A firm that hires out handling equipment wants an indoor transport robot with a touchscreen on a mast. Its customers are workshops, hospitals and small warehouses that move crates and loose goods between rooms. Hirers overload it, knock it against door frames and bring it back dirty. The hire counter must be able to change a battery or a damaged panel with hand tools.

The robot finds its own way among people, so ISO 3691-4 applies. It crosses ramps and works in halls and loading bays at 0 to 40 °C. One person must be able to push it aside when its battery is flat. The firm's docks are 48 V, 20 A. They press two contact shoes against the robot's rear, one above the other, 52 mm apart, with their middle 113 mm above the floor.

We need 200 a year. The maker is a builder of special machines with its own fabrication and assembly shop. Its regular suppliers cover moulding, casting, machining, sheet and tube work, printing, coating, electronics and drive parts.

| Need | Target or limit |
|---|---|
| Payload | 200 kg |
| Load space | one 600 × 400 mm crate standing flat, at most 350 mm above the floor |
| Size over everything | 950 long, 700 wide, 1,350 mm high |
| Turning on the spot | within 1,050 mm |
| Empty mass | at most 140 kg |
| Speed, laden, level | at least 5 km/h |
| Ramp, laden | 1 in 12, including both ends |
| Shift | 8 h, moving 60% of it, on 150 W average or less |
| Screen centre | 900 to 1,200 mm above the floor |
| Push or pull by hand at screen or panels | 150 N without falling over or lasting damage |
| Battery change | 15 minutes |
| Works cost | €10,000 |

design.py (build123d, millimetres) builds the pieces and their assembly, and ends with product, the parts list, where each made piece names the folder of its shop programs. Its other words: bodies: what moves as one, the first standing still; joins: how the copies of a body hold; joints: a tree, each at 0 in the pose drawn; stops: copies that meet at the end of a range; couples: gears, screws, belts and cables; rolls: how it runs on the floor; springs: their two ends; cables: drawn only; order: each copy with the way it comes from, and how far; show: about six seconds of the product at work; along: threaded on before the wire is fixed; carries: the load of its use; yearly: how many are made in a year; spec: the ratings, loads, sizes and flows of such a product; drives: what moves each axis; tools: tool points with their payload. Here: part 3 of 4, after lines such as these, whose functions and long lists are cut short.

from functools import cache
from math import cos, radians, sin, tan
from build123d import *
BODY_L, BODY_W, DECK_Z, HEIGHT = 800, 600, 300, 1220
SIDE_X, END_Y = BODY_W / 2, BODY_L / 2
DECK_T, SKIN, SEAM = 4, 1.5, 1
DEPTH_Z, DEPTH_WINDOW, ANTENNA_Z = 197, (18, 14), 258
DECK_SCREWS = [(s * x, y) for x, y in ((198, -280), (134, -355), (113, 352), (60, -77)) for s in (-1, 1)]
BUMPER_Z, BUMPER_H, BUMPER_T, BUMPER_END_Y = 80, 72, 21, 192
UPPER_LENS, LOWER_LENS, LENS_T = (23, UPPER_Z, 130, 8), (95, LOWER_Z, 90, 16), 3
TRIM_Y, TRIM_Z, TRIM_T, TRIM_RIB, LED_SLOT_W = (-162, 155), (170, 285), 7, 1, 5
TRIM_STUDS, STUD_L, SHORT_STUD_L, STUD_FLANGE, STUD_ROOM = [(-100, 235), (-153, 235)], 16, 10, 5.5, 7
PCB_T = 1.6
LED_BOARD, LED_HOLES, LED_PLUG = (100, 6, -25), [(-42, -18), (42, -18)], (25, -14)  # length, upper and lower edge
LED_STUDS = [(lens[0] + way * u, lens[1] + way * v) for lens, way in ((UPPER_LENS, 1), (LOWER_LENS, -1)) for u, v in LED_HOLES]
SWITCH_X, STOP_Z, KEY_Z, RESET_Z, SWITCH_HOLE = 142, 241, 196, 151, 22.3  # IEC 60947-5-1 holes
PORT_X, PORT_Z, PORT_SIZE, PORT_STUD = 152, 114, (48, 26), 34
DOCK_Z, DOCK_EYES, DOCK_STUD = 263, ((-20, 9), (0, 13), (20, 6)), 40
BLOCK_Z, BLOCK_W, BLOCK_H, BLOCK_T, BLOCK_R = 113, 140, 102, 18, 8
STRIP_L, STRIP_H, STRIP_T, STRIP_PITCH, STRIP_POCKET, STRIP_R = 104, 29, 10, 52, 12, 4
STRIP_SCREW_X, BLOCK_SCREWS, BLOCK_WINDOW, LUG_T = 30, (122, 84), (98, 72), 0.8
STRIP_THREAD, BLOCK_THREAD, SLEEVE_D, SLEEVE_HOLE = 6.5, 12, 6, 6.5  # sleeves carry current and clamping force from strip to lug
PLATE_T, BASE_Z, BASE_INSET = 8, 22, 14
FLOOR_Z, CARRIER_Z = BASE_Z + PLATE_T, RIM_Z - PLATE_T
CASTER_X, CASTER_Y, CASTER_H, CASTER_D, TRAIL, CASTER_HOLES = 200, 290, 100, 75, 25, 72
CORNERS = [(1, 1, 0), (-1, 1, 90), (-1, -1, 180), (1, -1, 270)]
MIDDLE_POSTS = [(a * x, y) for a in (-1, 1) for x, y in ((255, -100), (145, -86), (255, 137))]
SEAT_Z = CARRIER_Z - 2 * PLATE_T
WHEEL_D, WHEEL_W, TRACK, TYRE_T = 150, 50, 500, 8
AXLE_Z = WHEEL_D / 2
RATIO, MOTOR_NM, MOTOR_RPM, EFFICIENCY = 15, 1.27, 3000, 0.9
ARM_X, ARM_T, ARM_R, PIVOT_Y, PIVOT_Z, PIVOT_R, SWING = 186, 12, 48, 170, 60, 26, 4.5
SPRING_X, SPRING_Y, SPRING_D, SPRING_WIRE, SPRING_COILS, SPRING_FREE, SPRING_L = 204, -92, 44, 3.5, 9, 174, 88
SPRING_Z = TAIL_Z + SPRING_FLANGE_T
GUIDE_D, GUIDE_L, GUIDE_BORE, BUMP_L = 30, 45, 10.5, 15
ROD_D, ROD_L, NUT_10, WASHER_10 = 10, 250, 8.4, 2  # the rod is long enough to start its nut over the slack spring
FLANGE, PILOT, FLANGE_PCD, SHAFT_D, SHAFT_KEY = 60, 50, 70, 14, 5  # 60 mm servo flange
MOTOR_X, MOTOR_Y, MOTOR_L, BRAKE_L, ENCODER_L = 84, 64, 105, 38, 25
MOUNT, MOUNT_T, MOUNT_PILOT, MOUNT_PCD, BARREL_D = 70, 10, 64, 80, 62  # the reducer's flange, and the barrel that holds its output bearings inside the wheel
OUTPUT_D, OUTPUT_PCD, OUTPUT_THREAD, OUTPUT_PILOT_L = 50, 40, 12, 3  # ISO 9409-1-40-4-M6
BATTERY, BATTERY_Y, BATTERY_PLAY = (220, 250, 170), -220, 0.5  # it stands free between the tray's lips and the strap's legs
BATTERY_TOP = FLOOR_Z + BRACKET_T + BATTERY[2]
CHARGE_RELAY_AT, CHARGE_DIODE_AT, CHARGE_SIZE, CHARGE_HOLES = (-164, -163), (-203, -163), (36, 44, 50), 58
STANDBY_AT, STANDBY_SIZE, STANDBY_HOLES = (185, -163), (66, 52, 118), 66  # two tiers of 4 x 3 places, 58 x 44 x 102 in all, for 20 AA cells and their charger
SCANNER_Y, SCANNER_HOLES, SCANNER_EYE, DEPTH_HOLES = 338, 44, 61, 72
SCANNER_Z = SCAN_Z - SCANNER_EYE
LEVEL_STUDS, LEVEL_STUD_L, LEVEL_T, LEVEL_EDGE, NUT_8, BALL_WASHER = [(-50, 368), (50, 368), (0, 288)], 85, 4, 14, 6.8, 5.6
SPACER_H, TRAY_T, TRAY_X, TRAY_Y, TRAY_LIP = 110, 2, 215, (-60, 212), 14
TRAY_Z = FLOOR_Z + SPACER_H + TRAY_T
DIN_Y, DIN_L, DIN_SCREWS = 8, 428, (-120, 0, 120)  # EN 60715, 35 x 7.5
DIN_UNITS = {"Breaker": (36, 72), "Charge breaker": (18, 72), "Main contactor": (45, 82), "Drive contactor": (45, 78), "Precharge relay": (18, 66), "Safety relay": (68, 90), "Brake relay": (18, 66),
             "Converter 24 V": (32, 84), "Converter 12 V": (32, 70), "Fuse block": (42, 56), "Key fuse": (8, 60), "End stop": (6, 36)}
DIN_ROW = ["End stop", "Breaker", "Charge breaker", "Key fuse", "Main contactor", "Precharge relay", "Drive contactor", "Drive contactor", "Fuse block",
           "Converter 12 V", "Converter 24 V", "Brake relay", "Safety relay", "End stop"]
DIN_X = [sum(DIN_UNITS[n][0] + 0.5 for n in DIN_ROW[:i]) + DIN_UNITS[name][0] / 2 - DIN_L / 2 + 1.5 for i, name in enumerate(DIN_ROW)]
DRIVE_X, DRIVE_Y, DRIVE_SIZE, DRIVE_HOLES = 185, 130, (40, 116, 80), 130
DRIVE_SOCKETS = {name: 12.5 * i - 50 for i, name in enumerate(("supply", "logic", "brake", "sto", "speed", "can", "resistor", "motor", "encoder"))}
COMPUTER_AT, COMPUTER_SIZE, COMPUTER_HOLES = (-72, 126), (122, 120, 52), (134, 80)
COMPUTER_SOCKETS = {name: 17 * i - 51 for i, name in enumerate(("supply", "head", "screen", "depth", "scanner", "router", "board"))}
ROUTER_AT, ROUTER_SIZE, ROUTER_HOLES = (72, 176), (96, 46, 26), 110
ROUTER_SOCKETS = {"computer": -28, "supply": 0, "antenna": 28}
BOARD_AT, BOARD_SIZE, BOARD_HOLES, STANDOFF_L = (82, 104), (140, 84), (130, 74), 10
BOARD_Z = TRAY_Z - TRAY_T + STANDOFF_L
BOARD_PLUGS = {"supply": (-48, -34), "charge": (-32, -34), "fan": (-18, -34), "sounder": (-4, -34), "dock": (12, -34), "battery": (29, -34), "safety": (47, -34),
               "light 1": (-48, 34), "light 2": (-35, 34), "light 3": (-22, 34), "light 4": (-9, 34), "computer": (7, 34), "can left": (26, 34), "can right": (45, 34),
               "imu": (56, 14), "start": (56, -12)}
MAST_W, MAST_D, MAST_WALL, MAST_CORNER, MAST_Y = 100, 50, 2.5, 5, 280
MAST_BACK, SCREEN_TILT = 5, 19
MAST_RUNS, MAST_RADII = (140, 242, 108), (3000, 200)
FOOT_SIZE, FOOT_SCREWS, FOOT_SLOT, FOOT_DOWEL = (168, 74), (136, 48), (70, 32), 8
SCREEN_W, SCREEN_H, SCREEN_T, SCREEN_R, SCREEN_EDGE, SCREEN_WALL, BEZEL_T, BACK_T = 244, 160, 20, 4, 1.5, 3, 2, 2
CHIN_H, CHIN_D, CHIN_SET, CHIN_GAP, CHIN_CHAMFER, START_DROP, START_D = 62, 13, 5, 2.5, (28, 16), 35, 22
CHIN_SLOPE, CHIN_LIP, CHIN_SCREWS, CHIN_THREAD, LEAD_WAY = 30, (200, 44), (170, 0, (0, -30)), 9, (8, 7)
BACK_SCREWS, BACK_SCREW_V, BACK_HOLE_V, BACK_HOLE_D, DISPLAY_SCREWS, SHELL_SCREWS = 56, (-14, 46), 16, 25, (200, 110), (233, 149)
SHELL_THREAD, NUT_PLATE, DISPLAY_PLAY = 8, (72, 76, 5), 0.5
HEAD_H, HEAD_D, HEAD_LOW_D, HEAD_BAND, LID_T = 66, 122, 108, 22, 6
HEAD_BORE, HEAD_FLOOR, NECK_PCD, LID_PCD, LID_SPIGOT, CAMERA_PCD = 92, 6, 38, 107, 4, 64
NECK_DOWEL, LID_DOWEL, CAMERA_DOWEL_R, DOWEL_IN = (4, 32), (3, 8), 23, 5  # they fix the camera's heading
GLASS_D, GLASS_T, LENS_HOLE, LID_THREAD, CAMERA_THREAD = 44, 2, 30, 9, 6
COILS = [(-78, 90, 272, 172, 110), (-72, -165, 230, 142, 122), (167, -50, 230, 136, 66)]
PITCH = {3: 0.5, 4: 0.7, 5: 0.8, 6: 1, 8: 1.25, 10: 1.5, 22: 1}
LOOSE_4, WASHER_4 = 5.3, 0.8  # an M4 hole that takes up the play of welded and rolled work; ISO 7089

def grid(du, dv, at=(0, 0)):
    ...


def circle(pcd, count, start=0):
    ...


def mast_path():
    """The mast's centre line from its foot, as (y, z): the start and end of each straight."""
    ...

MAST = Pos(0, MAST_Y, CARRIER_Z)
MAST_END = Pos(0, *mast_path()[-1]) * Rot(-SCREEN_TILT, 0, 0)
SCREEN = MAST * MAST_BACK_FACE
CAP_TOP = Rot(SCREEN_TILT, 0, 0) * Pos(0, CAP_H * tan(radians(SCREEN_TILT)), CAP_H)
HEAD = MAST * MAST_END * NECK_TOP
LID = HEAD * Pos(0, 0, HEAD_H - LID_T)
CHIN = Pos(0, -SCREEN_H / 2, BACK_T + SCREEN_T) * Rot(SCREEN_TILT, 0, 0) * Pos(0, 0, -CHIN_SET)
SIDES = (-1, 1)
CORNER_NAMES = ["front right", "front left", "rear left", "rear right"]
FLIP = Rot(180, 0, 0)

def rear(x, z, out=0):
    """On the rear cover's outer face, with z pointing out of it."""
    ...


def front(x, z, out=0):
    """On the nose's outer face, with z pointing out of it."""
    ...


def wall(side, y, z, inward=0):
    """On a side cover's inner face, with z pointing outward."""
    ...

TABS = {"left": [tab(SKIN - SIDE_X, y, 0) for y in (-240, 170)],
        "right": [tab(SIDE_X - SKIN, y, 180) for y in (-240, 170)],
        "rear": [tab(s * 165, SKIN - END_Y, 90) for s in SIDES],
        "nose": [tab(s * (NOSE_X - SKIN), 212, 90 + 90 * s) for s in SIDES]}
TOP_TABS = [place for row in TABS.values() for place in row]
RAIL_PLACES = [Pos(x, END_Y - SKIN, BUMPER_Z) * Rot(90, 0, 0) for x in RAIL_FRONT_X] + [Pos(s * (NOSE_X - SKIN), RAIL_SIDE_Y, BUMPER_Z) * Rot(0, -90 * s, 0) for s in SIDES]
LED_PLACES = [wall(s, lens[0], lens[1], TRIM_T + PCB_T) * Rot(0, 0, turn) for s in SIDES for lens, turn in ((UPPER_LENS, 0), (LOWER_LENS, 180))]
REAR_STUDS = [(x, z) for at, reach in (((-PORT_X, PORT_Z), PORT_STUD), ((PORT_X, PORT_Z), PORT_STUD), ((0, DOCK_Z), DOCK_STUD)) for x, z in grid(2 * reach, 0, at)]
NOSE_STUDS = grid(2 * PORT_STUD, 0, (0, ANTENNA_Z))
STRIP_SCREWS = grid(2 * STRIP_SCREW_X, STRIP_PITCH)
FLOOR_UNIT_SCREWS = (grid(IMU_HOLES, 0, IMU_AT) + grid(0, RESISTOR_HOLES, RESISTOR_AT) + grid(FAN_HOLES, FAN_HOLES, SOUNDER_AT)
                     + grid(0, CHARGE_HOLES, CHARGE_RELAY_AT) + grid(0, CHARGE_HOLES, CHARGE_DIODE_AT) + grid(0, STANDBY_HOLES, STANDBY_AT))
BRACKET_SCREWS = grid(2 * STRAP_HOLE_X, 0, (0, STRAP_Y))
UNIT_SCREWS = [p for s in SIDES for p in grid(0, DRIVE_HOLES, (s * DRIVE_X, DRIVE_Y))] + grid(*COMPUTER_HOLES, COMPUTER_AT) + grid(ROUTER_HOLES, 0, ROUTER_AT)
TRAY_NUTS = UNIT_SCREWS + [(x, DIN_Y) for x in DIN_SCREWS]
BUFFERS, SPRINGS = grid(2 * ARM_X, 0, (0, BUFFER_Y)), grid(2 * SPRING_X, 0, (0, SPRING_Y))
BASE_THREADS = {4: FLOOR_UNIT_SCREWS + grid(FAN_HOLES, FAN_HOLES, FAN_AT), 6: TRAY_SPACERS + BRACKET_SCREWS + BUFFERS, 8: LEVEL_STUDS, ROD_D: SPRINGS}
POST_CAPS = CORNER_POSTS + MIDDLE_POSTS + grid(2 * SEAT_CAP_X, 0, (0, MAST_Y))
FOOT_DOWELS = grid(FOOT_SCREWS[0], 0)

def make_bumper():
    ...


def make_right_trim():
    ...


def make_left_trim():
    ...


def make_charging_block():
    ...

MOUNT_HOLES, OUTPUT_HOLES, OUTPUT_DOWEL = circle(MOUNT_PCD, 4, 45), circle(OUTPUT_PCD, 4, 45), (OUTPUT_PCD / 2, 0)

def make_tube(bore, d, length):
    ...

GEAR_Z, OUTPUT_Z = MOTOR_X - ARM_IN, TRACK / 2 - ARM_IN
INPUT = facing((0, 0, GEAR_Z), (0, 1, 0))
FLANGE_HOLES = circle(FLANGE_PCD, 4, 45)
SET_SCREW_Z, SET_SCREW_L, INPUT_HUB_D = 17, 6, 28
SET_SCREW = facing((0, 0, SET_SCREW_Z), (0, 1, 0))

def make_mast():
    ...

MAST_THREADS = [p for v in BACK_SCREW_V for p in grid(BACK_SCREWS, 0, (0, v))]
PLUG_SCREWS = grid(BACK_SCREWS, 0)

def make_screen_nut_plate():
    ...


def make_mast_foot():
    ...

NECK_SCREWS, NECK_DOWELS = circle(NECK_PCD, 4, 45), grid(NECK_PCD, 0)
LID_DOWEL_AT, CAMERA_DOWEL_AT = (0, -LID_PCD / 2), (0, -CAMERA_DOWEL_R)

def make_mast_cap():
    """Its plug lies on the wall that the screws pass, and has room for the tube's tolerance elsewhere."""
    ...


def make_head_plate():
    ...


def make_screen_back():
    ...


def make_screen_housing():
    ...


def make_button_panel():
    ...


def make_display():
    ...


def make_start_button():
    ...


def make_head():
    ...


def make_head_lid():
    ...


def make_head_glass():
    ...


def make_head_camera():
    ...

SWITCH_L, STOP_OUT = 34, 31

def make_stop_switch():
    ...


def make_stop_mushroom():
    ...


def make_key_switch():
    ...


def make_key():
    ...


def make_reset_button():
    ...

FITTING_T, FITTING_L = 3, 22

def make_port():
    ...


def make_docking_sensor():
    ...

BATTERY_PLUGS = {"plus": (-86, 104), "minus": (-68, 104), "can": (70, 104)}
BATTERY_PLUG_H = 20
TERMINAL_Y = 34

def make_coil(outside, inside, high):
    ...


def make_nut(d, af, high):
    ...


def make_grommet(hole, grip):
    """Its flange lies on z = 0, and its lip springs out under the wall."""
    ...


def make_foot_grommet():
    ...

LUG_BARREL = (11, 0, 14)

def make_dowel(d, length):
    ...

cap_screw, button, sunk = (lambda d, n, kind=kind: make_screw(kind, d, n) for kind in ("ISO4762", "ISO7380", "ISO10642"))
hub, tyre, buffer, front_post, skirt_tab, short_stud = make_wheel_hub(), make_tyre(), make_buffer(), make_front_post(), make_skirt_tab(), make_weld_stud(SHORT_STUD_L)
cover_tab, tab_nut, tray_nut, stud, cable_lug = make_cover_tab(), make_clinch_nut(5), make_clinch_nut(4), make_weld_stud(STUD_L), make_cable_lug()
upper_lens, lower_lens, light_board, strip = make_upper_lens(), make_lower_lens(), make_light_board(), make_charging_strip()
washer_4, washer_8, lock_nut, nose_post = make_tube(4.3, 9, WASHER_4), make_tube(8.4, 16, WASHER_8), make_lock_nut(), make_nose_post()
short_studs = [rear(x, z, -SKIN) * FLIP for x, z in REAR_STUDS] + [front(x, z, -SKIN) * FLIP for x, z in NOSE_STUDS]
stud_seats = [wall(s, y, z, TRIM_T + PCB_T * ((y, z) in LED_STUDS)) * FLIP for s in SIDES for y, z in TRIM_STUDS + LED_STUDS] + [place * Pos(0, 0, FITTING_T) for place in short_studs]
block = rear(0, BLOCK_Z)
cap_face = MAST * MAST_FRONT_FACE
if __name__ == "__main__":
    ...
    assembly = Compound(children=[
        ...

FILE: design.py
        Pos(0, 0, BUMPER_Z) * make_bumper(),  # Bumper-1
        wall(-1, 0, 0) * make_left_trim(),  # Left trim-1
        wall(1, 0, 0) * make_right_trim(),  # Right trim-1
        *[wall(s, *UPPER_LENS[:2], LENS_T - TRIM_RIB) * upper_lens for s in SIDES],  # Upper lens
        *[wall(s, *LOWER_LENS[:2], LENS_T - TRIM_RIB) * lower_lens for s in SIDES],  # Lower lens
        *[place * light_board for place in LED_PLACES],  # Light board
        *[wall(s, y, z) * FLIP * stud for s in SIDES for y, z in TRIM_STUDS + LED_STUDS],  # Weld stud
        *[place * short_stud for place in short_studs],  # Short stud
        *[place * washer_4 for place in stud_seats],  # Stud washer
        *[place * Pos(0, 0, WASHER_4) * lock_nut for place in stud_seats],  # Stud nut
        block * make_charging_block(),  # Charging block-1

        *[block * Pos(u, v, BLOCK_T - STRIP_POCKET) * strip for u, v in grid(0, STRIP_PITCH)],  # Charging strip
        *[block * Pos(u, v, 0) * make_tube(4.3, SLEEVE_D, BLOCK_T - STRIP_POCKET) for u, v in STRIP_SCREWS],  # Contact sleeve
        *[block * Pos(u, v, 0) * FLIP * cable_lug for u, v in STRIP_SCREWS[1:3]],  # Cable lug
        *[block * Pos(u, v, 0) * FLIP * washer_4 for u, v in STRIP_SCREWS[::3]],  # Strip washer
        *[block * Pos(u, v, -LUG_T) * FLIP * cap_screw(4, 12) for u, v in STRIP_SCREWS],  # Strip screw
        *[block * Pos(u, v, -SKIN) * FLIP * button(5, 12) for u, v in grid(*BLOCK_SCREWS)],  # Block screw
        rear(SWITCH_X, STOP_Z) * make_stop_switch(),  # Stop switch-1
        rear(SWITCH_X, STOP_Z) * make_stop_mushroom(),  # Stop mushroom-1
        rear(SWITCH_X, KEY_Z) * make_key_switch(),  # Key switch-1
        rear(SWITCH_X, KEY_Z) * make_key(),  # Key-1
        rear(SWITCH_X, RESET_Z) * make_reset_button(),  # Reset button-1
        *[rear(SWITCH_X, z, -SKIN) * FLIP * make_nut(22, 27, 5) for z in (STOP_Z, KEY_Z, RESET_Z)],  # Panel nut
        rear(-PORT_X, PORT_Z, -SKIN) * make_port(),  # Charging socket-1
        rear(PORT_X, PORT_Z, -SKIN) * make_port(),  # Release switch-1
        front(0, ANTENNA_Z, -SKIN) * make_port(),  # Antenna-1
        rear(0, DOCK_Z, -SKIN) * make_docking_sensor(),  # Docking sensor-1

        MAST * make_mast(),  # Mast-1
        MAST * Pos(0, 0, -PLATE_T) * make_mast_foot(),  # Mast foot-1
        MAST * Pos(0, 0, -PLATE_T) * FLIP * make_foot_grommet(),  # Foot grommet-1
        SCREEN * Pos(0, 0, -MAST_WALL - NUT_PLATE[2]) * make_screen_nut_plate(),  # Screen nut plate-1
        SCREEN * Pos(0, BACK_HOLE_V, BACK_T) * make_grommet(BACK_HOLE_D, BACK_T + MAST_WALL + NUT_PLATE[2]),  # Screen grommet-1
        *[Pos(x, MAST_Y + y, SEAT_Z) * make_dowel(FOOT_DOWEL, 2 * PLATE_T) for x, y in FOOT_DOWELS],  # Mast dowel
        *[MAST * Pos(x, y, 0) * button(8, 16) for x, y in grid(*FOOT_SCREWS)],  # Mast screw
        MAST * MAST_END * make_mast_cap(),  # Mast cap-1
        MAST * MAST_END * CAP_TOP * make_head_plate(),  # Head plate-1
        *[cap_face * Pos(u, v, 0) * button(4, 10) for u, v in PLUG_SCREWS],  # Cap screw
        SCREEN * make_screen_back(),  # Screen back-1
        *[SCREEN * Pos(u, v, BACK_T) * button(5, 10) for u, v in MAST_THREADS],  # Screen back screw
        SCREEN * make_display(),  # Display-1
        *[SCREEN * Pos(u, v, 0) * FLIP * button(3, 8) for u, v in grid(*DISPLAY_SCREWS)],  # Display screw
        SCREEN * Pos(0, 0, BACK_T) * make_screen_housing(),  # Screen housing-1
        *[SCREEN * Pos(u, v, 0) * FLIP * button(3, 8) for u, v in grid(*SHELL_SCREWS)],  # Screen housing screw
        SCREEN * CHIN * make_button_panel(),  # Button panel-1
        *[SCREEN * CHIN * Pos(u, v, -CHIN_D - BACK_T) * FLIP * button(4, 10) for u, v in grid(*CHIN_SCREWS)],  # Button panel screw
        SCREEN * CHIN * Pos(0, -START_DROP, 0) * make_start_button(),  # Start button-1
        HEAD * make_head(),  # Head-1
        *[HEAD * Pos(u, v, HEAD_FLOOR) * cap_screw(4, 35) for u, v in NECK_SCREWS],  # Head screw
        *[HEAD * Pos(u, v, DOWEL_IN - NECK_DOWEL[1]) * make_dowel(*NECK_DOWEL) for u, v in NECK_DOWELS],  # Neck dowel
        *[LID * Pos(*at, z) * make_dowel(*LID_DOWEL) for at, z in ((LID_DOWEL_AT, -DOWEL_IN), (CAMERA_DOWEL_AT, DOWEL_IN - LID_DOWEL[1] - LID_SPIGOT))],  # Lid dowel
        LID * make_head_lid(),  # Head lid-1
        *[LID * Pos(u, v, LID_T) * sunk(4, 12) for u, v in circle(LID_PCD, 3, 90)],  # Lid screw
        LID * Pos(0, 0, LID_T - GLASS_T) * make_head_glass(),  # Head glass-1
        LID * Pos(0, 0, -LID_SPIGOT) * make_head_camera(),  # Head camera-1
        *[LID * Pos(u, v, -LID_SPIGOT - 3) * FLIP * button(3, 8) for u, v in circle(CAMERA_PCD, 4, 45)],  # Head camera screw

        Pos(*COILS[0][:2], DECK_Z) * make_coil(*COILS[0][2:]),  # Large coil-1
        Pos(*COILS[1][:2], DECK_Z) * make_coil(*COILS[1][2:]),  # Tall coil-1
        Pos(*COILS[2][:2], DECK_Z) * make_coil(*COILS[2][2:]),  # Flat coil-1
    ])


# ================================================================ the product
def made(name, material, finish, **more):
    return {name: {"folder": name.lower().replace(" ", "_"), "material": material, "finish": finish, **more}}


def bought(name, what, finish=None, **more):
    return {name: {"bought": what, **({"finish": finish} if finish else {}), **more}}


def threads(d, at, w0, w1, male=False, plane=Plane.XY):
    return [{"male": male, "d": d, "pitch": PITCH[d], "from": list(plane.from_local_coords((u, v, w0))), "to": list(plane.from_local_coords((u, v, w1)))} for u, v in at]


def copies(name, first, last=None):
    return [f"{name}-{i}" for i in (range(1, first + 1) if last is None else range(first, last + 1))]


def share(name, i, count):
    """The i-th set of so many copies."""
    return copies(name, (i - 1) * count + 1, i * count)


S235, DC01, C45, AL5052, AL6061 = "mild steel S235", "steel DC01", "steel C45", "aluminium 5052-H32", "aluminium 6061-T6"
WHITE, BLACK, FRAME, ZINC = "#ece8df paint", "#161616 paint", "#2b2d30 paint", "zinc steel"
MOTOR = "brushless servo motor 48 V 400 W 3000 rpm 1.27 N m, 60 flange, with 24 V spring brake 1.3 N m and 2500-line encoder"
REDUCER = "right-angle planetary wheel reducer 64, 15:1, 44 N m, flange output ISO 9409-1-40-4-M6 on its own bearings for 2.5 kN"
WHEEL = "drive wheel 150 x 50, 400 kg, polyurethane 93 Shore A cast and bonded on an iron core, for a flange ISO 9409-1-40-4-M6"
CASTER = "twin-wheel swivel castor 75 mm, 150 kg, polyurethane"
STOP = "emergency stop button 22 mm, three NC contacts, 24 V 3 A"
KEY = "key switch 22 mm, one NO and one NC contact, 60 V 2 A, with keys"
PANEL_THREAD = threads(22, [(0, 0)], 0, -14, True)

PIECES = {
    **made("Base plate", S235, FRAME, threads=[t for d, at in BASE_THREADS.items() for t in threads(d, at, PLATE_T, 0)]),
    **made("Caster tower", S235, FRAME), **made("Corner post", S235, FRAME), **made("Middle post", S235, FRAME),
    **made("Front post", S235, FRAME), **made("Mast seat", S235, FRAME), **made("Post cap", S235, FRAME), **made("Pivot lug", S235, FRAME), **made("Sill", S235, FRAME), **made("Nose post", S235, FRAME), **made("Battery tray", S235, FRAME),
    **made("Deck carrier", S235, FRAME), **made("Deck", "stainless steel 304", "brushed stainless steel"),
    **made("Swing arm", S235, ZINC), **made("Pivot boss", S235, ZINC), **made("Spring seat", S235, ZINC), **made("Pivot pin", C45, "blackened steel"), **made("Keeper plate", S235, ZINC),
    **made("Wheel spring", "spring steel", "blackened steel"), **made("Spring guide", "acetal (POM)", "white plastic"),
    **made("Battery strap", S235, ZINC), **made("Scanner plate", S235, ZINC), **made("Electronics tray", AL5052, "aluminium"),
    **made("Control board", "FR4", "green plastic"), **made("Light board", "FR4", "white plastic"),
    **made("Left cover", DC01, WHITE), **made("Right cover", DC01, WHITE), **made("Rear cover", DC01, WHITE), **made("Rear rim", DC01, WHITE),
    **made("Nose cover", DC01, BLACK), **made("Nose band", DC01, BLACK), **made("Nose rim", DC01, BLACK), **made("Well plate", DC01, BLACK), **made("Well wall", DC01, BLACK),
    **made("Cover tab", DC01, WHITE), **made("Nose tab", DC01, BLACK, folder="cover_tab"), **made("Skirt tab", DC01, WHITE), **made("Bumper rail", S235, ZINC),
    **made("Left trim", "acrylic", "#9c9a9a plastic"), **made("Right trim", "acrylic", "#9c9a9a plastic"),
    **made("Upper lens", "acrylic", "#4aa8ff plastic"), **made("Lower lens", "acrylic", "#4aa8ff plastic"),
    **made("Charging block", "phenolic laminate", "black plastic"), **made("Charging strip", "copper", "dark copper"),
    **made("Mast", S235, BLACK), **made("Mast foot", S235, BLACK), **made("Screen nut plate", S235, BLACK), **made("Mast cap", AL6061, BLACK), **made("Screen back", AL5052, BLACK),
    **made("Screen housing", AL6061, BLACK), **made("Button panel", "acetal (POM)", "#161616 plastic"), **made("Head plate", AL6061, BLACK), **made("Head", AL6061, BLACK), **made("Head lid", AL6061, BLACK),

    **bought("Caster plate", CASTER, ZINC, grams=420), **bought("Caster fork", CASTER, ZINC, grams=520), **bought("Caster wheel", CASTER, "#3a3a3c plastic", grams=460),
    **bought("Reducer case", REDUCER, "aluminium", grams=1700, threads=threads(5, MOUNT_HOLES, 0, -MOUNT_T) + threads(5, FLANGE_HOLES, MOTOR_Y, MOTOR_Y - 12, plane=INPUT)),
    **bought("Reducer output", REDUCER, "steel", grams=1100, threads=threads(6, OUTPUT_HOLES, OUTPUT_Z, OUTPUT_Z - OUTPUT_THREAD)),
    **bought("Reducer input", REDUCER, "steel", grams=160, threads=threads(5, [(0, 0)], INPUT_HUB_D / 2, SHAFT_D / 2, plane=SET_SCREW)),
    **bought("Motor stator", MOTOR, "black paint", grams=950), **bought("Motor rotor", MOTOR, "steel", grams=420),
    **bought("Motor brake", MOTOR, "dark grey paint", grams=400), **bought("Motor encoder", MOTOR, "#b02a20 plastic", grams=80),
    **bought("Wheel hub", WHEEL, "dark grey paint", material="cast iron", grams=1950), **bought("Tyre", WHEEL, "#4a3420 plastic", grams=210),
    **bought("Pivot bush", "flanged sintered bronze bush 16 x 20 x 22", "bronze", material="sintered bronze"),
    **bought("Buffer", "rubber stop buffer 25 x 15, bonded to a steel plate with an M6 x 8 stud", "black rubber", grams=20, threads=threads(6, [(0, 0)], 0, -PLATE_T, True)),
    **bought("Bump stop", f"rubber buffer ring {GUIDE_D} x {BUMP_L}, 70 Shore A, a push fit on M{ROD_D}", "black rubber", material="rubber NR"),
    **bought("Spring rod", f"ROD M{ROD_D}x{ROD_L}"), **bought("Spring nut", f"ISO4032 M{ROD_D}"), **bought("Spring washer", f"ISO7089 M{ROD_D}"),
    **bought("Levelling stud", f"ROD M8x{LEVEL_STUD_L}"), **bought("Levelling nut", "ISO4032 M8"),
    **bought("Levelling washer", "spherical washer with conical seat DIN 6319 C and D for M8", "blackened steel", material=C45),
    **bought("Caster washer", "ISO7089 M8"),
    **bought("Wheel dowel", "ISO2338 6x16"), **bought("Mast dowel", f"ISO2338 {FOOT_DOWEL}x{2 * PLATE_T}"), **bought("Neck dowel", "ISO2338 {}x{}".format(*NECK_DOWEL)), **bought("Lid dowel", "ISO2338 {}x{}".format(*LID_DOWEL)),
    **bought("Battery", "lithium iron phosphate battery pack 48 V 25 Ah of 16 cells, 50 A and 100 A for 10 s, with protection board (BMS) that wakes on a charger, thermistors, CAN and a keyed 120 A plug", "#23509a paint", grams=12000),
    **bought("Standby battery", "NiMH standby battery 24 V 2 Ah of 20 AA cells, cased with its trickle charger, thermistor, 2 A fuse and keyed plugs", "#2f6b3a plastic", grams=680),
    **bought("Battery pad", "self-adhesive foam pad 120 x 20 x 4.5", "black foam", material="foam"),
    **bought("Key fuse", "fuse terminal 60 V with 5 x 20 fuse 2 A", "grey plastic", grams=20),
    **bought("Breaker", "two-pole DC circuit breaker 60 V 80 A", "#e4e4e0 plastic", grams=300),
    **bought("Charge breaker", "single-pole DC circuit breaker 60 V 25 A, with a handle tie", "#e4e4e0 plastic", grams=130),
    **bought("Main contactor", "DC contactor 60 V 80 A, coil 48 V with economiser, 1.5 W", "#4a4d52 plastic", grams=480),
    **bought("Drive contactor", "two-pole DC safety contactor 60 V 40 A a pole, with mirror contact, coil 24 V with economiser, 1.5 W", "#6a6e74 plastic", grams=460),
    **bought("Precharge relay", "two-pole precharge relay 60 V 5 A with a 47 ohm resistor in each pole, coil 24 V", "#e4e4e0 plastic", grams=90),
    **bought("Brake relay", "time relay, 3 s on-delay, two changeover contacts 24 V 5 A, coil 24 V", "#e4e4e0 plastic", grams=70),
    **bought("Charge relay", "two-pole DC relay 60 V 25 A, coil 24 V", "#e4e4e0 plastic", grams=220),
    **bought("Charge diode", "blocking diode module 100 V 40 A, two inputs, with 25 A fuse", "#33363a paint", grams=160),
    **bought("Safety relay", "programmable two-channel safety relay 24 V 8 W with speed monitor for two encoders, 16 inputs, 12 outputs, two of them safe brake outputs of 2 A", "#e8c21a plastic", grams=420),
    **bought("Converter 24 V", "DC converter 48 V to 24 V 100 W", "#33363a plastic", grams=360),
    **bought("Converter 12 V", "DC converter 48 V to 12 V 60 W", "#33363a plastic", grams=220),
    **bought("Fuse block", "distribution block 60 V 100 A with two 25 A and three 5 A blade fuses", "#3c6fb0 plastic", grams=160),
    **bought("End stop", "DIN rail end stop", "grey plastic", grams=12),
    **bought("DIN rail", "top-hat rail EN 60715 35 x 7.5", ZINC, material="galvanised steel DX51D"),
    **bought("Servo drive", "servo drive 48 V 12 A, 30 A peak, with 24 V logic supply, CANopen, safe torque off, brake output and encoder output", "#202226 paint", grams=480),
    **bought("Computer", "fanless computer 12 V 15 W, with an ARM vision module", "dark grey paint", grams=1200),
    **bought("Router", "wireless router 12 V 4 W", "#54585e paint", grams=180),
    **bought("Scanner", "safety laser scanner 24 V 4 W, 270 degrees, 3 m, with switched fields", "#1c1c1e plastic", grams=250, threads=threads(4, grid(SCANNER_HOLES, SCANNER_HOLES), 0, 8)),
    **bought("Depth camera", "depth camera USB 5 V 3 W", "#1c1c1e plastic", grams=80, threads=threads(3, grid(DEPTH_HOLES, 0), 0, 7)),
    **bought("Inertial unit", "inertial sensor unit 5 V 0.3 W", "#d06a1c paint", grams=60),
    **bought("Braking resistor", "braking resistor 10 ohm 100 W, aluminium housed", "#b89a4a paint", grams=220),
    **bought("Sounder", "voice sounder 24 V 2 W", "black plastic", grams=90), **bought("Fan", "fan 60 x 25, 24 V 2 W, with guard", "black plastic", grams=65),
    **bought("Tray spacer", "hexagon spacer M6 x 110, male and female", ZINC, material="free-cutting steel 11SMnPb30", threads=threads(6, [(0, 0)], 0, -PLATE_T, True) + threads(6, [(0, 0)], SPACER_H, SPACER_H - 12)),
    **bought("Bumper", "rubber safety edge 72 x 21, 24 V, formed to length", "black rubber", material="rubber EPDM", grams=900),
    **bought("Stop switch", STOP, "chrome", grams=50, threads=PANEL_THREAD), **bought("Stop mushroom", STOP, "#a81e22 plastic", grams=15),
    **bought("Key switch", KEY, "chrome", grams=55, threads=PANEL_THREAD), **bought("Key", KEY, "black plastic", grams=14),
    **bought("Reset button", "metal push button 22 mm, 24 V 2 A", "chrome", grams=40, threads=PANEL_THREAD),
    **bought("Panel nut", "panel nut M22 x 1", "chrome", material="brass C360", threads=threads(22, [(0, 0)], 0, 5)),
    **bought("Charging socket", "oval panel socket for a cable charger, two poles, 60 V 20 A, with two NC pilot contacts that the plug opens, and a rubber cap", "black plastic", grams=40),
    **bought("Release switch", "oval panel rocker switch under a sealing cap, 24 V 3 A", "white plastic", grams=30),
    **bought("Antenna", "oval panel antenna 2.4 and 5 GHz", "black plastic", grams=30),
    **bought("Docking sensor", "infrared docking sensor 5 V 0.5 W", "black plastic", grams=40),
    **bought("Display", "10 inch touch display, USB-C 12 V 6 W", "#c3d3e2 plastic", grams=480, threads=threads(3, grid(*DISPLAY_SCREWS), BACK_T, BACK_T + 8)),
    **bought("Start button", "short momentary push button 22 mm, two NO contacts, 24 V 2 A", "#2c2c30 plastic", grams=8, threads=threads(22, [(0, 0)], 0, -8, True)),
    **bought("Head camera", "fisheye navigation camera USB 5 V 2 W", "#303236 paint", grams=110),
    **bought("Head glass", "glass disc 44 x 2", "clear", material="glass"),
    **bought("Weld stud", f"weld stud ISO 13918 PT M4 x {STUD_L}", "steel", material=S235, threads=threads(4, [(0, 0)], 1, STUD_L, True)),
    **bought("Short stud", f"weld stud ISO 13918 PT M4 x {SHORT_STUD_L}", "steel", material=S235, threads=threads(4, [(0, 0)], 1, SHORT_STUD_L, True)),
    **bought("Screen grommet", "rubber grommet for a 25 hole", "black rubber", material="rubber EPDM"), **bought("Foot grommet", "oval rubber grommet 70 x 32", "black rubber", material="rubber EPDM"),
    **bought("Bumper grommet", "rubber grommet for an 8 hole", "black rubber", material="rubber EPDM"),
    **bought("Contact sleeve", "brass spacer sleeve 6 x 4.3 x 6", "brass", material="brass C360"), **bought("Stud washer", "ISO7089 M4"),
    **bought("Cable lug", "angled cable lug 6 mm2 M4", "copper", material="copper"), **bought("Strip washer", "ISO7089 M4"),
    **bought("Standoff", f"STANDOFF M3x{STANDOFF_L}"),
    **bought("Tab nut", "CLINCH M5"), **bought("Tray nut", "CLINCH M4"), **bought("Stud nut", "ISO10511 M4"),
    **{name: {"bought": size} for size, names in {
        "ISO10642 M8x16": ("Carrier screw",), "ISO10642 M5x14": ("Cover screw",), "ISO10642 M4x12": ("Lid screw",),
        "ISO4762 M8x16": ("Caster screw",), "ISO4762 M6x20": ("Wheel screw",), "ISO4762 M5x20": ("Reducer screw",), "ISO4762 M5x16": ("Motor screw",),
        "ISO4762 M5x12": ("Keeper screw",), "ISO4762 M4x30": ("Fan screw",), "ISO4762 M4x12": ("Strip screw",), "ISO4762 M4x8": ("Unit screw",),
        "ISO7380 M8x16": ("Mast screw",), "ISO7380 M6x10": ("Bracket screw", "Tray screw"), "ISO7380 M5x12": ("Block screw",), "ISO7380 M5x10": ("Screen back screw",),
        "ISO4762 M4x35": ("Head screw",), "ISO7380 M4x10": ("Scanner screw", "Floor screw", "Cap screw", "Button panel screw", "Skirt screw"), "ISO7380 M4x6": ("DIN rail screw", "Bumper screw"),
        "ISO7380 M3x6": ("Depth camera screw",), "ISO7380 M3x8": ("Board screw", "Display screw", "Head camera screw", "Screen housing screw"),
        f"ISO4026 M5x{SET_SCREW_L}": ("Set screw",)}.items() for name in names},
    **bought("Deck screw", "ISO10642 M5x12", "blackened steel"), **bought("Sill screw", "ISO7380 M4x6", "blackened steel"), **bought("Nose screw", "ISO7380 M4x10", "blackened steel"),
    **{name: {"bought": "wrapped coil of tubing (cargo)", "finish": "#77787a plastic", "prop": True, "grams": grams} for name, grams in (("Large coil", 1500), ("Tall coil", 1200), ("Flat coil", 700))},
}


def put(names, way=None, travel=60, **more):
    return {"put": [names] if isinstance(names, str) else names, **({"from": list(way), "travel": travel} if way else {}), **more}


def group(name, steps, way=None, travel=60, **more):
    return [{"group": name, "steps": steps}, put("@" + name, way, travel, **more)]


def normal(place, sign=1):
    return tuple(Plane(place).z_dir * sign)


UP, BELOW, AHEAD, BEHIND = (0, 0, 1), (0, 0, -1), (0, 1, 0), (0, -1, 0)
HANDS = [("left", -1, 1), ("right", 1, 2)]
TAB_COPIES = copies("Cover tab", len(TOP_TABS) - 2) + copies("Nose tab", 2)
tab_name, nut_name = (lambda place: TAB_COPIES[TOP_TABS.index(place)]), (lambda place: f"Tab nut-{TOP_TABS.index(place) + 1}")
DIN_COPIES = [f"{name}-{DIN_ROW[:i + 1].count(name)}" for i, name in enumerate(DIN_ROW)]
SIDE_STUDS = len(TRIM_STUDS + LED_STUDS)
WHEEL_NM = round(MOTOR_NM * RATIO * EFFICIENCY)
CAPS, MIDDLES = copies("Post cap", len(POST_CAPS)), copies("Middle post", len(MIDDLE_POSTS))
TOWERS, TOWER_POSTS = copies("Caster tower", len(CORNERS)), copies("Corner post", len(CORNERS))

bodies, joints, stops, couples, drives, springs = {"frame": ["Base plate-1"]}, [], [], [], [], []
joins = [[name, "Base plate-1", "weld"] for name in TOWERS + MIDDLES + copies("Front post", 2) + copies("Pivot lug", 4) + copies("Nose post", 2) + ["Sill-1", "Battery tray-1"]]  # MAG fillet welds
joins += [[post, tower, "weld"] for post, tower in zip(TOWER_POSTS, TOWERS)] + [["Mast seat-1", name, "weld"] for name in copies("Front post", 2)]
joins += [[cap, post, "weld"] for cap, post in zip(CAPS, TOWER_POSTS + MIDDLES + ["Mast seat-1"] * 2)]
joins += [[name, "Mast seat-1", "press"] for name in copies("Mast dowel", 2)] + [[name, "Head plate-1", "press"] for name in copies("Neck dowel", 2)]
joins += [["Lid dowel-1", "Head-1", "press"], ["Lid dowel-2", "Head lid-1", "press"]]
joins += [["Mast-1", "Mast foot-1", "weld"], ["Screen nut plate-1", "Mast-1", "weld"]]
joins += [["Rear rim-1", "Rear cover-1", "weld"], ["Nose band-1", "Nose cover-1", "weld"], ["Nose rim-1", "Nose band-1", "weld"]]  # the covers by TIG, ground flush
joins += [["Well plate-1", "Nose cover-1", "weld"], ["Well plate-2", "Nose band-1", "weld"]] + [["Well wall-1", name, "weld"] for name in copies("Well plate", 2)]
joins += [[tab_name(place), "Nose band-1" if cover == "nose" else f"{cover.title()} cover-1", "weld"] for cover, row in TABS.items() for place in row]  # spot welds
joins += [[nut_name(place), tab_name(place), "press"] for place in TOP_TABS]
REAR_SHORT, NOSE_SHORT = copies("Short stud", len(REAR_STUDS)), copies("Short stud", len(REAR_STUDS) + 1, len(REAR_STUDS + NOSE_STUDS))
joins += [[name, "Rear cover-1", "weld"] for name in REAR_SHORT] + [[name, "Nose band-1", "weld"] for name in NOSE_SHORT]  # stud welds
joins += [[name, "Electronics tray-1", "press"] for name in copies("Tray nut", len(TRAY_NUTS)) + copies("Standoff", 4)]
joins += [[name, "DIN rail-1", "snap"] for name in DIN_COPIES]
joins += [["Screen grommet-1", "Screen nut plate-1", "snap"], ["Foot grommet-1", "Mast foot-1", "snap"], ["Bumper grommet-1", "Bumper rail-1", "press"]]
joins += [["Battery pad-1", "Battery strap-1", "glue"], ["Bumper-1", "Bumper rail-1", "glue"], ["Head glass-1", "Head lid-1", "glue"]]
joins += [[name, "Deck-1", "rests"] for name in ("Large coil-1", "Tall coil-1", "Flat coil-1")]

# Every screw of casters, drive modules and mast, and the buffers, go in with medium threadlocker, which no join names
order = group("chassis", [
    put("Base plate-1"), put(copies("Pivot lug", 4), UP), put(MIDDLES + copies("Front post", 2), UP), put("Battery tray-1", UP), put("Sill-1", UP), put(copies("Nose post", 2), UP),
    put(TOWERS, UP), put(TOWER_POSTS, UP), put("Mast seat-1", UP), put(CAPS, UP)])
order += [put(copies("Spring rod", 2), UP, 30), put(share("Spring nut", 1, 2), UP, ROD_L), put(copies("Mast dowel", 2) + copies("Buffer", len(BUFFERS)), UP, 30)]

for hand, s, i in HANDS:
    one = lambda *names: [f"{name}-{i}" for name in names]
    out, inward = (s, 0, 0), (-s, 0, 0)
    arm_body, bushes = f"{hand} arm", share("Pivot bush", i, 2)
    bodies[arm_body] = one("Swing arm", "Pivot boss", "Spring seat", "Reducer case", "Motor stator", "Motor brake", "Motor encoder") + bushes + share("Reducer screw", i, 4) + share("Motor screw", i, 4)
    bodies[f"{hand} drive wheel"] = one("Reducer output", "Wheel dowel", "Wheel hub", "Tyre") + share("Wheel screw", i, 4)
    bodies[f"{hand} motor rotor"] = one("Motor rotor", "Reducer input", "Set screw")
    joints += [{"name": f"{hand} swing", "type": "hinge", "on": "frame", "moves": arm_body, "at": [s * ARM_X, PIVOT_Y, PIVOT_Z], "axis": [1, 0, 0], "range": [-SWING, SWING]},
               {"name": f"{hand} wheel", "type": "hinge", "on": arm_body, "moves": f"{hand} drive wheel", "at": [s * TRACK / 2, 0, AXLE_Z], "axis": [-1, 0, 0]},
               {"name": f"{hand} rotor", "type": "hinge", "on": arm_body, "moves": f"{hand} motor rotor", "at": [s * MOTOR_X, MOTOR_Y, AXLE_Z], "axis": AHEAD}]
    stops += [{"joint": f"{hand} swing", "at": SWING, "between": one("Swing arm", "Buffer")}, {"joint": f"{hand} swing", "at": -SWING, "between": one("Spring seat", "Bump stop")}]
    springs += [{"copy": f"Wheel spring-{i}", "from": [arm_body, [s * SPRING_X, SPRING_Y, SPRING_Z]], "to": ["frame", [s * SPRING_X, SPRING_Y, SPRING_Z + SPRING_L]]}]
    couples += [{"follows": f"{hand} rotor", "drive": f"{hand} wheel", "ratio": s * RATIO, "between": one("Reducer input", "Reducer output"), "unit": True}]
    drives += [{"joint": f"{hand} wheel", "by": one("Motor stator", "Motor rotor"), "rated": WHEEL_NM, "peak": 40, "speed": MOTOR_RPM * 6 / RATIO, "brake": True}]
    joins += [[*one("Pivot boss", "Swing arm"), "weld"], [*one("Spring seat", "Swing arm"), "weld"], [*one("Wheel dowel", "Reducer output"), "press"], [*one("Bump stop", "Spring rod"), "press"]]
    joins += [[name, f"Pivot boss-{i}", "press"] for name in bushes]
    joins += [[name, f"{hand.title()} cover-1", "weld"] for name in share("Weld stud", i, SIDE_STUDS) + share("Skirt tab", i, 2)]
    joins += [[name, f"{hand.title()} trim-1", "glue"] for name in one("Upper lens", "Lower lens")]
    order += group(f"{hand} drive", [
        put(one("Swing arm")), put(one("Pivot boss"), out), put(one("Spring seat"), UP, 30), put(bushes[0], out, 30), put(bushes[1], inward, 30),
        put(one("Reducer case", "Reducer output", "Reducer input"), inward, 90), put(share("Reducer screw", i, 4), out, 80), put(one("Wheel dowel"), out, 20),
        put(one("Wheel hub", "Tyre"), out), put(share("Wheel screw", i, 4), out, 40),
        put(one("Motor stator", "Motor rotor", "Motor brake", "Motor encoder"), AHEAD), put(share("Motor screw", i, 4), AHEAD, 190), put(one("Set screw"), UP, 30)], UP, 300)
    order += [put(one("Pivot pin"), out, 110), put(one("Keeper plate"), UP, 50), put(share("Keeper screw", i, 2), out, 20)]
order += [put(copies(name, 2), UP, 200) for name in ("Wheel spring", "Bump stop", "Spring guide", "Spring washer")] + [put(share("Spring nut", i, 2), UP, 100) for i in (2, 3)]

for i, (name, (a, b, turn)) in enumerate(zip(CORNER_NAMES, CORNERS), 1):
    bodies[f"{name} fork"], bodies[f"{name} caster wheel"] = [f"Caster fork-{i}"], [f"Caster wheel-{i}"]
    joints += [{"name": f"{name} swivel", "type": "hinge", "on": "frame", "moves": f"{name} fork", "at": [a * CASTER_X, b * CASTER_Y, CASTER_H], "axis": UP},
               {"name": f"{name} caster", "type": "hinge", "on": f"{name} fork", "moves": f"{name} caster wheel", "at": [a * CASTER_X, b * CASTER_Y - TRAIL, CASTER_D / 2], "axis": [-1, 0, 0]}]
    order += [put([f"Caster plate-{i}", f"Caster fork-{i}", f"Caster wheel-{i}"], BELOW, 90), put(share("Caster washer", i, 4), BELOW, 110), put(share("Caster screw", i, 4), BELOW, 110)]

order += [put(["Inertial unit-1", "Braking resistor-1", "Sounder-1", "Fan-1", "Charge relay-1", "Charge diode-1", "Standby battery-1"], UP, 280),
          put(copies("Floor screw", len(FLOOR_UNIT_SCREWS)) + copies("Fan screw", 4), UP, 40), put(copies("Tray spacer", 4), UP, 30)]
order += [put(copies("Levelling stud", 3), UP, 30), *[put(share("Levelling nut", i, 3), UP, LEVEL_STUD_L) for i in (1, 2)], put(share("Levelling washer", 1, 3), UP, 40),
          *group("scanner", [put("Scanner plate-1"), put("Scanner-1", UP), put(copies("Scanner screw", 4), BELOW, 20)], UP, 40),
          put(share("Levelling washer", 2, 3), UP, 30), put(share("Levelling nut", 3, 3), UP, 30)]
order += [put("Deck carrier-1", UP), put(copies("Carrier screw", len(POST_CAPS)), UP, 30)]
order += group("electronics", [
    put("Electronics tray-1"), put(copies("Tray nut", len(TRAY_NUTS)) + copies("Standoff", 4), BELOW, 20), put("DIN rail-1", UP), put(copies("DIN rail screw", 3), UP, 20),
    put(copies("Servo drive", 2) + ["Computer-1", "Router-1", "Control board-1"], UP), put(copies("Unit screw", len(UNIT_SCREWS)) + copies("Board screw", 4), UP, 20),
    *[put(name, UP, 20) for name in DIN_COPIES]], UP, 200)
order += [put(copies("Tray screw", 4), UP, 180)]
TO_USER, FROM_BACK, ALONG_MAST = normal(SCREEN), normal(SCREEN, -1), normal(MAST_END)
order += group("mast", [
    put("Mast foot-1"), put("Mast-1", UP), put("Screen nut plate-1", ALONG_MAST, 120), put("Foot grommet-1", BELOW, 20),
    put("Mast cap-1", ALONG_MAST), put(copies("Cap screw", 2), FROM_BACK, 20),
    put("Screen back-1", TO_USER), put(copies("Screen back screw", 4), TO_USER, 20), put("Screen grommet-1", TO_USER, 20),
    put("Display-1", TO_USER), put(copies("Display screw", 4), FROM_BACK, 20),
    put("Screen housing-1", TO_USER), put(copies("Screen housing screw", 4), FROM_BACK, 20),
    *group("button", [put("Button panel-1"), put("Start button-1", BEHIND, 20)], BEHIND), put(copies("Button panel screw", 2), AHEAD, 20),
    *group("neck", [put("Head plate-1"), put(copies("Neck dowel", 2), UP, 40)], UP), put("Head-1", UP), put(copies("Head screw", len(NECK_SCREWS)), UP, 70), put("Lid dowel-1", UP, 20),
    *group("lid", [put("Head lid-1"), put("Head glass-1", UP, 20), put("Lid dowel-2", BELOW, 20), put("Head camera-1", BELOW, 20), put(copies("Head camera screw", 4), BELOW, 20)], UP),
    put(copies("Lid screw", 3), UP, 20)], UP, 80)
order += [put(copies("Mast screw", 4), UP, 30)]


def tab_steps(cover):
    """A cover's upper tabs are welded on with their nuts in."""
    steps = []
    for place in TABS[cover]:
        name, way = tab_name(place), tuple(Plane(place).x_dir)
        steps += group(name.lower(), [put(name), put(nut_name(place), BELOW, 10)], way, 40)
    return steps


for hand, s, i in HANDS:
    inward = (-s, 0, 0)
    order += group(f"{hand} side", [
        put(f"{hand.title()} cover-1"), *tab_steps(hand), put(share("Skirt tab", i, 2) + share("Weld stud", i, SIDE_STUDS), inward, 20),
        *group(f"{hand} light", [put(f"{hand.title()} trim-1"), put([f"Upper lens-{i}", f"Lower lens-{i}"], (s, 0, 0), 10)], inward),
        put(share("Light board", i, 2), inward, 20), put(share("Stud washer", i, SIDE_STUDS), inward, 20), put(share("Stud nut", i, SIDE_STUDS), inward, 20)], (s, 0, 0), 100)
REAR_NUMBERS = (2 * SIDE_STUDS + 1, 2 * SIDE_STUDS + len(REAR_STUDS))
NOSE_NUMBERS = (REAR_NUMBERS[1] + 1, REAR_NUMBERS[1] + len(NOSE_STUDS))
order += group("rear", [
    put("Rear cover-1"), *tab_steps("rear"), put("Rear rim-1", UP), put(REAR_SHORT, AHEAD, 20),
    put(["Charging socket-1", "Release switch-1", "Docking sensor-1"], AHEAD, 30), put(copies("Stud washer", *REAR_NUMBERS), AHEAD, 20), put(copies("Stud nut", *REAR_NUMBERS), AHEAD, 20),
    *group("charging", [put("Charging block-1"), put(copies("Charging strip", 2), BEHIND, 20), put(copies("Contact sleeve", 4), AHEAD, 20),
                        put(copies("Cable lug", 2) + copies("Strip washer", 2), AHEAD, 20), put(copies("Strip screw", 4), AHEAD, 20)], BEHIND),
    put(copies("Block screw", 4), AHEAD, 20), put("Reset button-1", BEHIND), put(["Stop switch-1", "Stop mushroom-1"], BEHIND), put(["Key switch-1", "Key-1"], BEHIND), put(copies("Panel nut", 3), AHEAD)], BEHIND, 120)

order += group("nose", [
    put("Nose cover-1"), put("Well plate-1", UP), put("Well wall-1", UP), put("Well plate-2", UP), put("Nose band-1", UP),
    *tab_steps("nose"), put(NOSE_SHORT, BEHIND, 20), put("Nose rim-1", UP),
    put("Depth camera-1", AHEAD, 90), put(copies("Depth camera screw", 2), BEHIND, 20),
    put("Antenna-1", BEHIND, 30), put(copies("Stud washer", *NOSE_NUMBERS), BEHIND, 20), put(copies("Stud nut", *NOSE_NUMBERS), BEHIND, 20), put("Bumper rail-1", AHEAD, 220), put("Bumper grommet-1", BEHIND, 20),
    *[put(f"Bumper screw-{i}", normal(place), 20) for i, place in enumerate(RAIL_PLACES, 1)], put("Bumper-1", AHEAD, 240)], AHEAD, 240)
order += [put(copies("Cover screw", len(TOP_TABS)), UP, 20), *[put(share("Skirt screw", i, 2), (s, 0, 0), 30) for hand, s, i in HANDS], put(copies("Sill screw", 2), BEHIND, 20), put(copies("Nose screw", 2), AHEAD, 20),
          put("Battery-1", UP, 280), *group("strap", [put("Battery strap-1"), put("Battery pad-1", AHEAD, 40)], UP, 280), put(copies("Bracket screw", len(BRACKET_SCREWS)), UP, 280),
          put("Deck-1", path=[[0, 0, 10], [0, -160, 0], [0, 0, 100]]), put(copies("Deck screw", len(DECK_SCREWS)), UP, 20), put(["Large coil-1", "Tall coil-1", "Flat coil-1"], UP, 100)]


# ---------------------------------------------------------------- wiring
# 48 V rail   battery (50 A, 100 A for 10 s) and its plug, 80 A breaker, 80 A main contactor, fuse block; all in 16 mm2, for 64 A at the peak.
#             Every thinner lead begins at a fuse or breaker of its own size. From the block, each servo drive (12 A, 30 A peak) has a 25 A fuse and a pair of 4 mm2,
#             whose plus runs through one pole of each of the two drive contactors; both converters and the precharge relay have 5 A and 1 mm2.
#             The precharge relay fills each drive through 47 ohms for half a second before the contactors close; its leads to them are 4 mm2, behind the 25 A fuses.
#             The main contactor's coil: plus from the charge breaker through the 2 A key fuse and the key switch, minus back to the breaker.
# Charging    20 A in 4 mm2, from the charge diode through the 25 A charge breaker, which a 16 mm2 link joins to the battery's side of the breaker; minus returns through the breaker.
#             The two handles are tied, so with the breaker off the charge lead is dead too, and a charger never holds the robot on against key or breaker.
#             The charging socket goes straight to the diode: a cable charges a flat battery, with the key on or off.
#             Its plug opens two pilot contacts to the safety relay, which then keeps the torque off and the brakes on, until the plug is out and the reset button pressed.
#             The strips reach the diode through the charge relay, which the control board closes once docked. Relay and diode each keep the strips dead,
#             and the board reads the voltage between them to find a welded contact or a shorted diode.
# 24 V rail   converter, 4 A, 1.2 A drawn and 1.8 with the brakes lifted: both drives' logic and encoders; safety relay, and through it scanner, contactor coils and brakes;
#             control board, and through it lights, fan, sounder and charge relay; the standby battery's trickle charger. No stop cuts this rail ahead of the safety relay.
# 12 V rail   converter, 5 A, 2.5 A drawn: computer, and through it the display and both cameras by USB; router.
# 5 V rail    regulator on the control board, 0.5 A: inertial unit, docking sensor, and the board's own 3.3 V.
# Plugs       on the control board the supply lead ends in a 2-way JST VH, the charge relay's in a 4-way PH, the start button's in a 3-way PH, and all others in XH.
# Energy      the pack's 16 cells hold 1280 Wh. Standing ready takes 66 W: 28 W on 24 V and 30 W on 12 V, at 90%, and the main contactor's coil.
#             Driving 200 kg at 1 m/s adds 86 W (a rolling drag of 2%, at 75%) and 16 W for the brakes. On the move for 60% of a shift that is 127 W, and 8 h take 80% of the pack.
# Motors      each servo drive feeds its motor by 4 x 2.5 mm2 and reads its encoder by a shielded cable.
#             The right drive switches the braking resistor for both, which share the fuse block's bus. Drives and battery talk to the control board by CAN.
# Brakes      each brake (0.3 A) is fed by a two-channel output of its own on the safety relay, through a resting contact of the brake relay.
#             A drive's brake output only asks the safety relay to lift it, so no drive can hold a brake open.
# Release     the standby battery (24 V, 2 Ah) lifts both brakes through four contacts in series: the white rocker at the rear, the key switch (shut only with the key off),
#             the stop button's third contact, and the second contact of the button under the screen, which whoever pushes must hold. Letting go, or the stop button, drops them.
#             The brake relay waits 3 s before it changes over, by when the brakes have stopped the robot. With the key on the rocker does nothing.
# Field stop  the safety relay reads both wheel speeds from the drives' encoder outputs, picks the scanner's field by them (0.3 m at 0.3 m/s, 2.2 m at 1.5 m/s),
#             and limits reversing to 0.3 m/s. When the field is entered the drives brake under power at 1 m/s2, in 1.43 m with 0.2 s of response, and stand watched
#             with the contactors shut; two seconds after it clears the robot goes on by itself. Slopes are mapped, and driven at 0.5 m/s.
# Stop        stop button and bumper, in two channels, latch the safety relay: the drives run down the same ramp, then it takes their torque off, drops the brakes
#             and opens both drive contactors. If a wheel leaves a ramp it does all three at once, within 0.1 s: from 1.5 m/s with 200 kg, on a friction of 0.5,
#             that is 1.4 m in all, or 2.15 m on one brake. Only these stops need the reset button. The relay's state goes to the control board.
# The leads from the rear cover run left and right of the battery and its strap, which lift out between them.
def spot(place, *at):
    return (place * Pos(*at)).position


def upright(x, y, z):
    """A socket that faces up."""
    return [Vector(x, y, z)]


def level(at, way, length):
    """A socket that faces sideways, and the first corner of its cable."""
    return [at, at + Vector(way) * length]


def terminal(name, side, dx):
    i = DIN_COPIES.index(name if name in DIN_COPIES else name + "-1")
    return upright(DIN_X[i] + dx, DIN_Y + side * TERMINAL_Y, TRAY_Z + DIN_UNITS[DIN_ROW[i]][1] - 10)


SAFETY_ROWS = {-1: ["supply", "contactor 1", "contactor 2", "precharge", "left brake", "right brake", "pilot", "reset", "stop"],
               1: ["left sto", "left speed", "left request", "board", "bumper", "scanner", "right request", "right speed", "right sto"]}


def on_safety(name):
    return next(terminal("Safety relay", side, 7 * row.index(name) - 28) for side, row in SAFETY_ROWS.items() if name in row)


def on_battery(name):
    return upright(BATTERY_PLUGS[name][0], BATTERY_Y + BATTERY_PLUGS[name][1], BATTERY_TOP + BATTERY_PLUG_H)


def on_floor(at, size, side, dx=0):
    return upright(at[0] + dx, at[1] + side * size[1] / 4, FLOOR_Z + size[2] + 6)


def on_drive(side, name, dx=0):
    return upright(side * DRIVE_X + dx, DRIVE_Y + DRIVE_SOCKETS[name], TRAY_Z + DRIVE_SIZE[2] + 6)


def on_board(name):
    return upright(BOARD_AT[0] + BOARD_PLUGS[name][0], BOARD_AT[1] + BOARD_PLUGS[name][1], BOARD_Z + PCB_T)


def on_router(name):
    return upright(ROUTER_AT[0] + ROUTER_SOCKETS[name], ROUTER_AT[1], TRAY_Z + ROUTER_SIZE[2] + 6)


def on_computer(name, length=28):
    return level(Vector(COMPUTER_AT[0] + COMPUTER_SOCKETS[name], COMPUTER_AT[1] + COMPUTER_SIZE[1] / 2 + 6, TRAY_Z + COMPUTER_SIZE[2] / 2), AHEAD, length)


def on_rear(x, z, depth, length):
    return level(Vector(x, depth - END_Y, z), AHEAD, length)


def on_light(i, length):
    return level(spot(LED_PLACES[i], *LED_PLUG, 0), normal(LED_PLACES[i], -1), length)


def down_mast(x):
    """The corners of a way down the middle of the mast, and out under its foot."""
    path = [Vector(x, MAST_Y + y, CARRIER_Z + z) for y, z in mast_path()]
    knee = path[3] + (path[3] - path[2]).normalized() * MAST_RADII[1] * tan(radians((MAST_BACK + SCREEN_TILT) / 2))
    return [knee, (path[1] + path[2]) / 2, path[0] - Vector(0, 0, 45)]


def over(start, lane, end, *by):
    """From one socket up to a lane under the deck carrier, across by way of some (x, y), and down to the other."""
    rise = lambda tail: tail + [Vector(tail[-1].X, tail[-1].Y, lane)] * (len(tail) == 1 or lane - tail[-1].Z > 44)
    return rise(start) + [Vector(x, y, lane) for x, y in by] + rise(end)[::-1]


def cable(d, colour, way, first="frame", moving=0):
    """A cable along the corners of its way, bent round them; its first points may ride on a moving body."""
    way = [Vector(p) for p in way]
    points = [(way[0], (way[1] - way[0]).normalized())]
    for a, b, c in zip(way, way[1:], way[2:]):
        come, go = (b - a).normalized(), (c - b).normalized()
        cut = max(min(max(4 * d, 15) * tan(radians(come.get_angle(go) / 2)), (b - a).length / (1 if a is way[0] else 2), (c - b).length / (1 if c is way[-1] else 2)), 8)
        points += [(b - come * cut, come), (b + go * cut, go)]
    points.append((way[-1], (way[-1] - way[-2]).normalized()))
    points = [p for p, q in zip(points, points[1:] + [None]) if q is None or (q[0] - p[0]).length > 2 or p is points[0]]
    points = points[:1] + [p for p in points[1:] if (p[0] - way[0]).length > 2]
    return {"d": d, "finish": colour + " rubber", "through": [[first if i < moving else "frame", [round(v, 2) for v in at], [round(v, 3) for v in to]] for i, (at, to) in enumerate(points)]}


REAR_ROW, FRONT_ROW = -1, 1
K1, K2 = "Drive contactor-1", "Drive contactor-2"
RELAY, DIODE, STANDBY = (CHARGE_RELAY_AT, CHARGE_SIZE), (CHARGE_DIODE_AT, CHARGE_SIZE), (STANDBY_AT, STANDBY_SIZE)
SWITCH_DEPTH, FITTING_DEPTH = SWITCH_L + 6, SKIN + FITTING_L + 6
LUG_ENDS = [on_rear(u + LUG_BARREL[0], BLOCK_Z + v, LUG_BARREL[2], length) for (u, v), length in zip(STRIP_SCREWS[1:3], (20, 30))]
SCANNER_ENDS = [level(Vector(x, SCANNER_Y - 40, SCANNER_Z + 26), BEHIND, 50) for x in (-14, 14)]
START_WAYS = [[spot(SCREEN * CHIN, x, 4 - START_DROP, -10), spot(SCREEN * CHIN, x, -6, -10), spot(SCREEN, x, 22 - SCREEN_H / 2, 6.5),
               spot(SCREEN, 8 * s, BACK_HOLE_V + 4, 6.5), spot(SCREEN, 7 * s, BACK_HOLE_V + 4, -MAST_D / 2)] for s in SIDES for x in [1.5 * s]]
LANE_X = 174
RIGHT_LANE, LEFT_LANE = [(LANE_X, -250), (LANE_X, -56)], [(-LANE_X, -362), (-LANE_X, -56)]
HARNESS = [  # diameter, colour, from, lane, to, by way of
    (8, "red", on_battery("plus"), 274, terminal("Breaker", REAR_ROW, -2), (-108, -46)),
    (8, "black", on_battery("minus"), 270, terminal("Breaker", REAR_ROW, 9), (-86, -26)),
    (8, "red", terminal("Breaker", REAR_ROW, -12), 234, terminal("Charge breaker", FRONT_ROW, 0)),
    (8, "red", terminal("Breaker", FRONT_ROW, -12), 244, terminal("Main contactor", FRONT_ROW, 4)),
    (8, "black", terminal("Breaker", FRONT_ROW, -2), 236, terminal("Fuse block", FRONT_ROW, -15), (-44, 20)),
    (8, "red", terminal("Main contactor", REAR_ROW, 12), 258, terminal("Fuse block", REAR_ROW, 12), (-24, -6)),
    (5, "red", terminal("Fuse block", REAR_ROW, -15), 238, terminal(K1, REAR_ROW, -4), (-20, -10)),
    (5, "red", terminal("Fuse block", REAR_ROW, -7), 266, terminal(K1, REAR_ROW, -14)),
    (5, "red", terminal(K1, FRONT_ROW, -14), 252, terminal(K2, FRONT_ROW, 4)),
    (5, "red", terminal(K1, FRONT_ROW, -4), 240, terminal(K2, FRONT_ROW, -6)),
    (5, "red", terminal(K2, REAR_ROW, -9), 248, on_drive(-1, "supply", -4)),
    (5, "red", terminal(K2, REAR_ROW, 12), 248, on_drive(1, "supply", -4), (146, 22)),
    (5, "black", terminal("Fuse block", FRONT_ROW, -6), 248, on_drive(-1, "supply", 4)),
    (5, "black", terminal("Fuse block", FRONT_ROW, 2), 254, on_drive(1, "supply", 4)),
    (3, "red", terminal("Fuse block", REAR_ROW, 1), 230, terminal("Precharge relay", FRONT_ROW, 3)),
    (5, "red", terminal("Precharge relay", REAR_ROW, 4), 230, terminal(K2, REAR_ROW, -16), (-58, -56)),
    (5, "red", terminal("Precharge relay", REAR_ROW, -4), 242, terminal(K2, REAR_ROW, 5), (-44, -38)),
    (4, "black", terminal("Fuse block", FRONT_ROW, 9), 246, terminal("Converter 12 V", FRONT_ROW, 6)),
    (4, "black", terminal("Fuse block", FRONT_ROW, 16), 236, terminal("Converter 24 V", FRONT_ROW, -10), (72, 62)),
    (5, "red", terminal("Charge breaker", REAR_ROW, 4), 228, terminal("Key fuse", FRONT_ROW, 0)),
    (3, "red", on_rear(SWITCH_X - 4, KEY_Z + 2, SWITCH_DEPTH, 56), 250, terminal("Key fuse", REAR_ROW, 0), *RIGHT_LANE),
    (3, "grey", on_rear(SWITCH_X, KEY_Z + 2, SWITCH_DEPTH, 68), 242, terminal("Main contactor", REAR_ROW, -10), *RIGHT_LANE, (-124, -68)),
    (3, "black", terminal("Main contactor", FRONT_ROW, -8), 228, terminal("Breaker", FRONT_ROW, 14), (-158, 60)),
    (5, "red", LUG_ENDS[0], 160, on_floor(*RELAY, REAR_ROW, 8), LEFT_LANE[0]),
    (5, "black", LUG_ENDS[1], 144, on_floor(*RELAY, REAR_ROW, 0), LEFT_LANE[0], (-178, -284)),
    (7, "black", on_floor(*RELAY, FRONT_ROW, 8), 112, on_floor(*DIODE, REAR_ROW, 6)),
    (7, "black", on_rear(-PORT_X - 2, PORT_Z, FITTING_DEPTH, 24), 120, on_floor(*DIODE, REAR_ROW, -6), (-LANE_X, -270)),
    (3, "yellow", on_rear(4 - PORT_X, PORT_Z, FITTING_DEPTH, 36), 246, on_safety("pilot"), (-LANE_X, -270), LEFT_LANE[1], (12, -50)),
    (5, "red", on_floor(*DIODE, FRONT_ROW, 8), 234, terminal("Charge breaker", REAR_ROW, -4)),
    (5, "black", on_floor(*DIODE, FRONT_ROW, -4), 226, terminal("Breaker", FRONT_ROW, 7), (-152, -40)),
    (4, "grey", on_board("charge"), 242, on_floor(*RELAY, FRONT_ROW, -8), LEFT_LANE[1]),
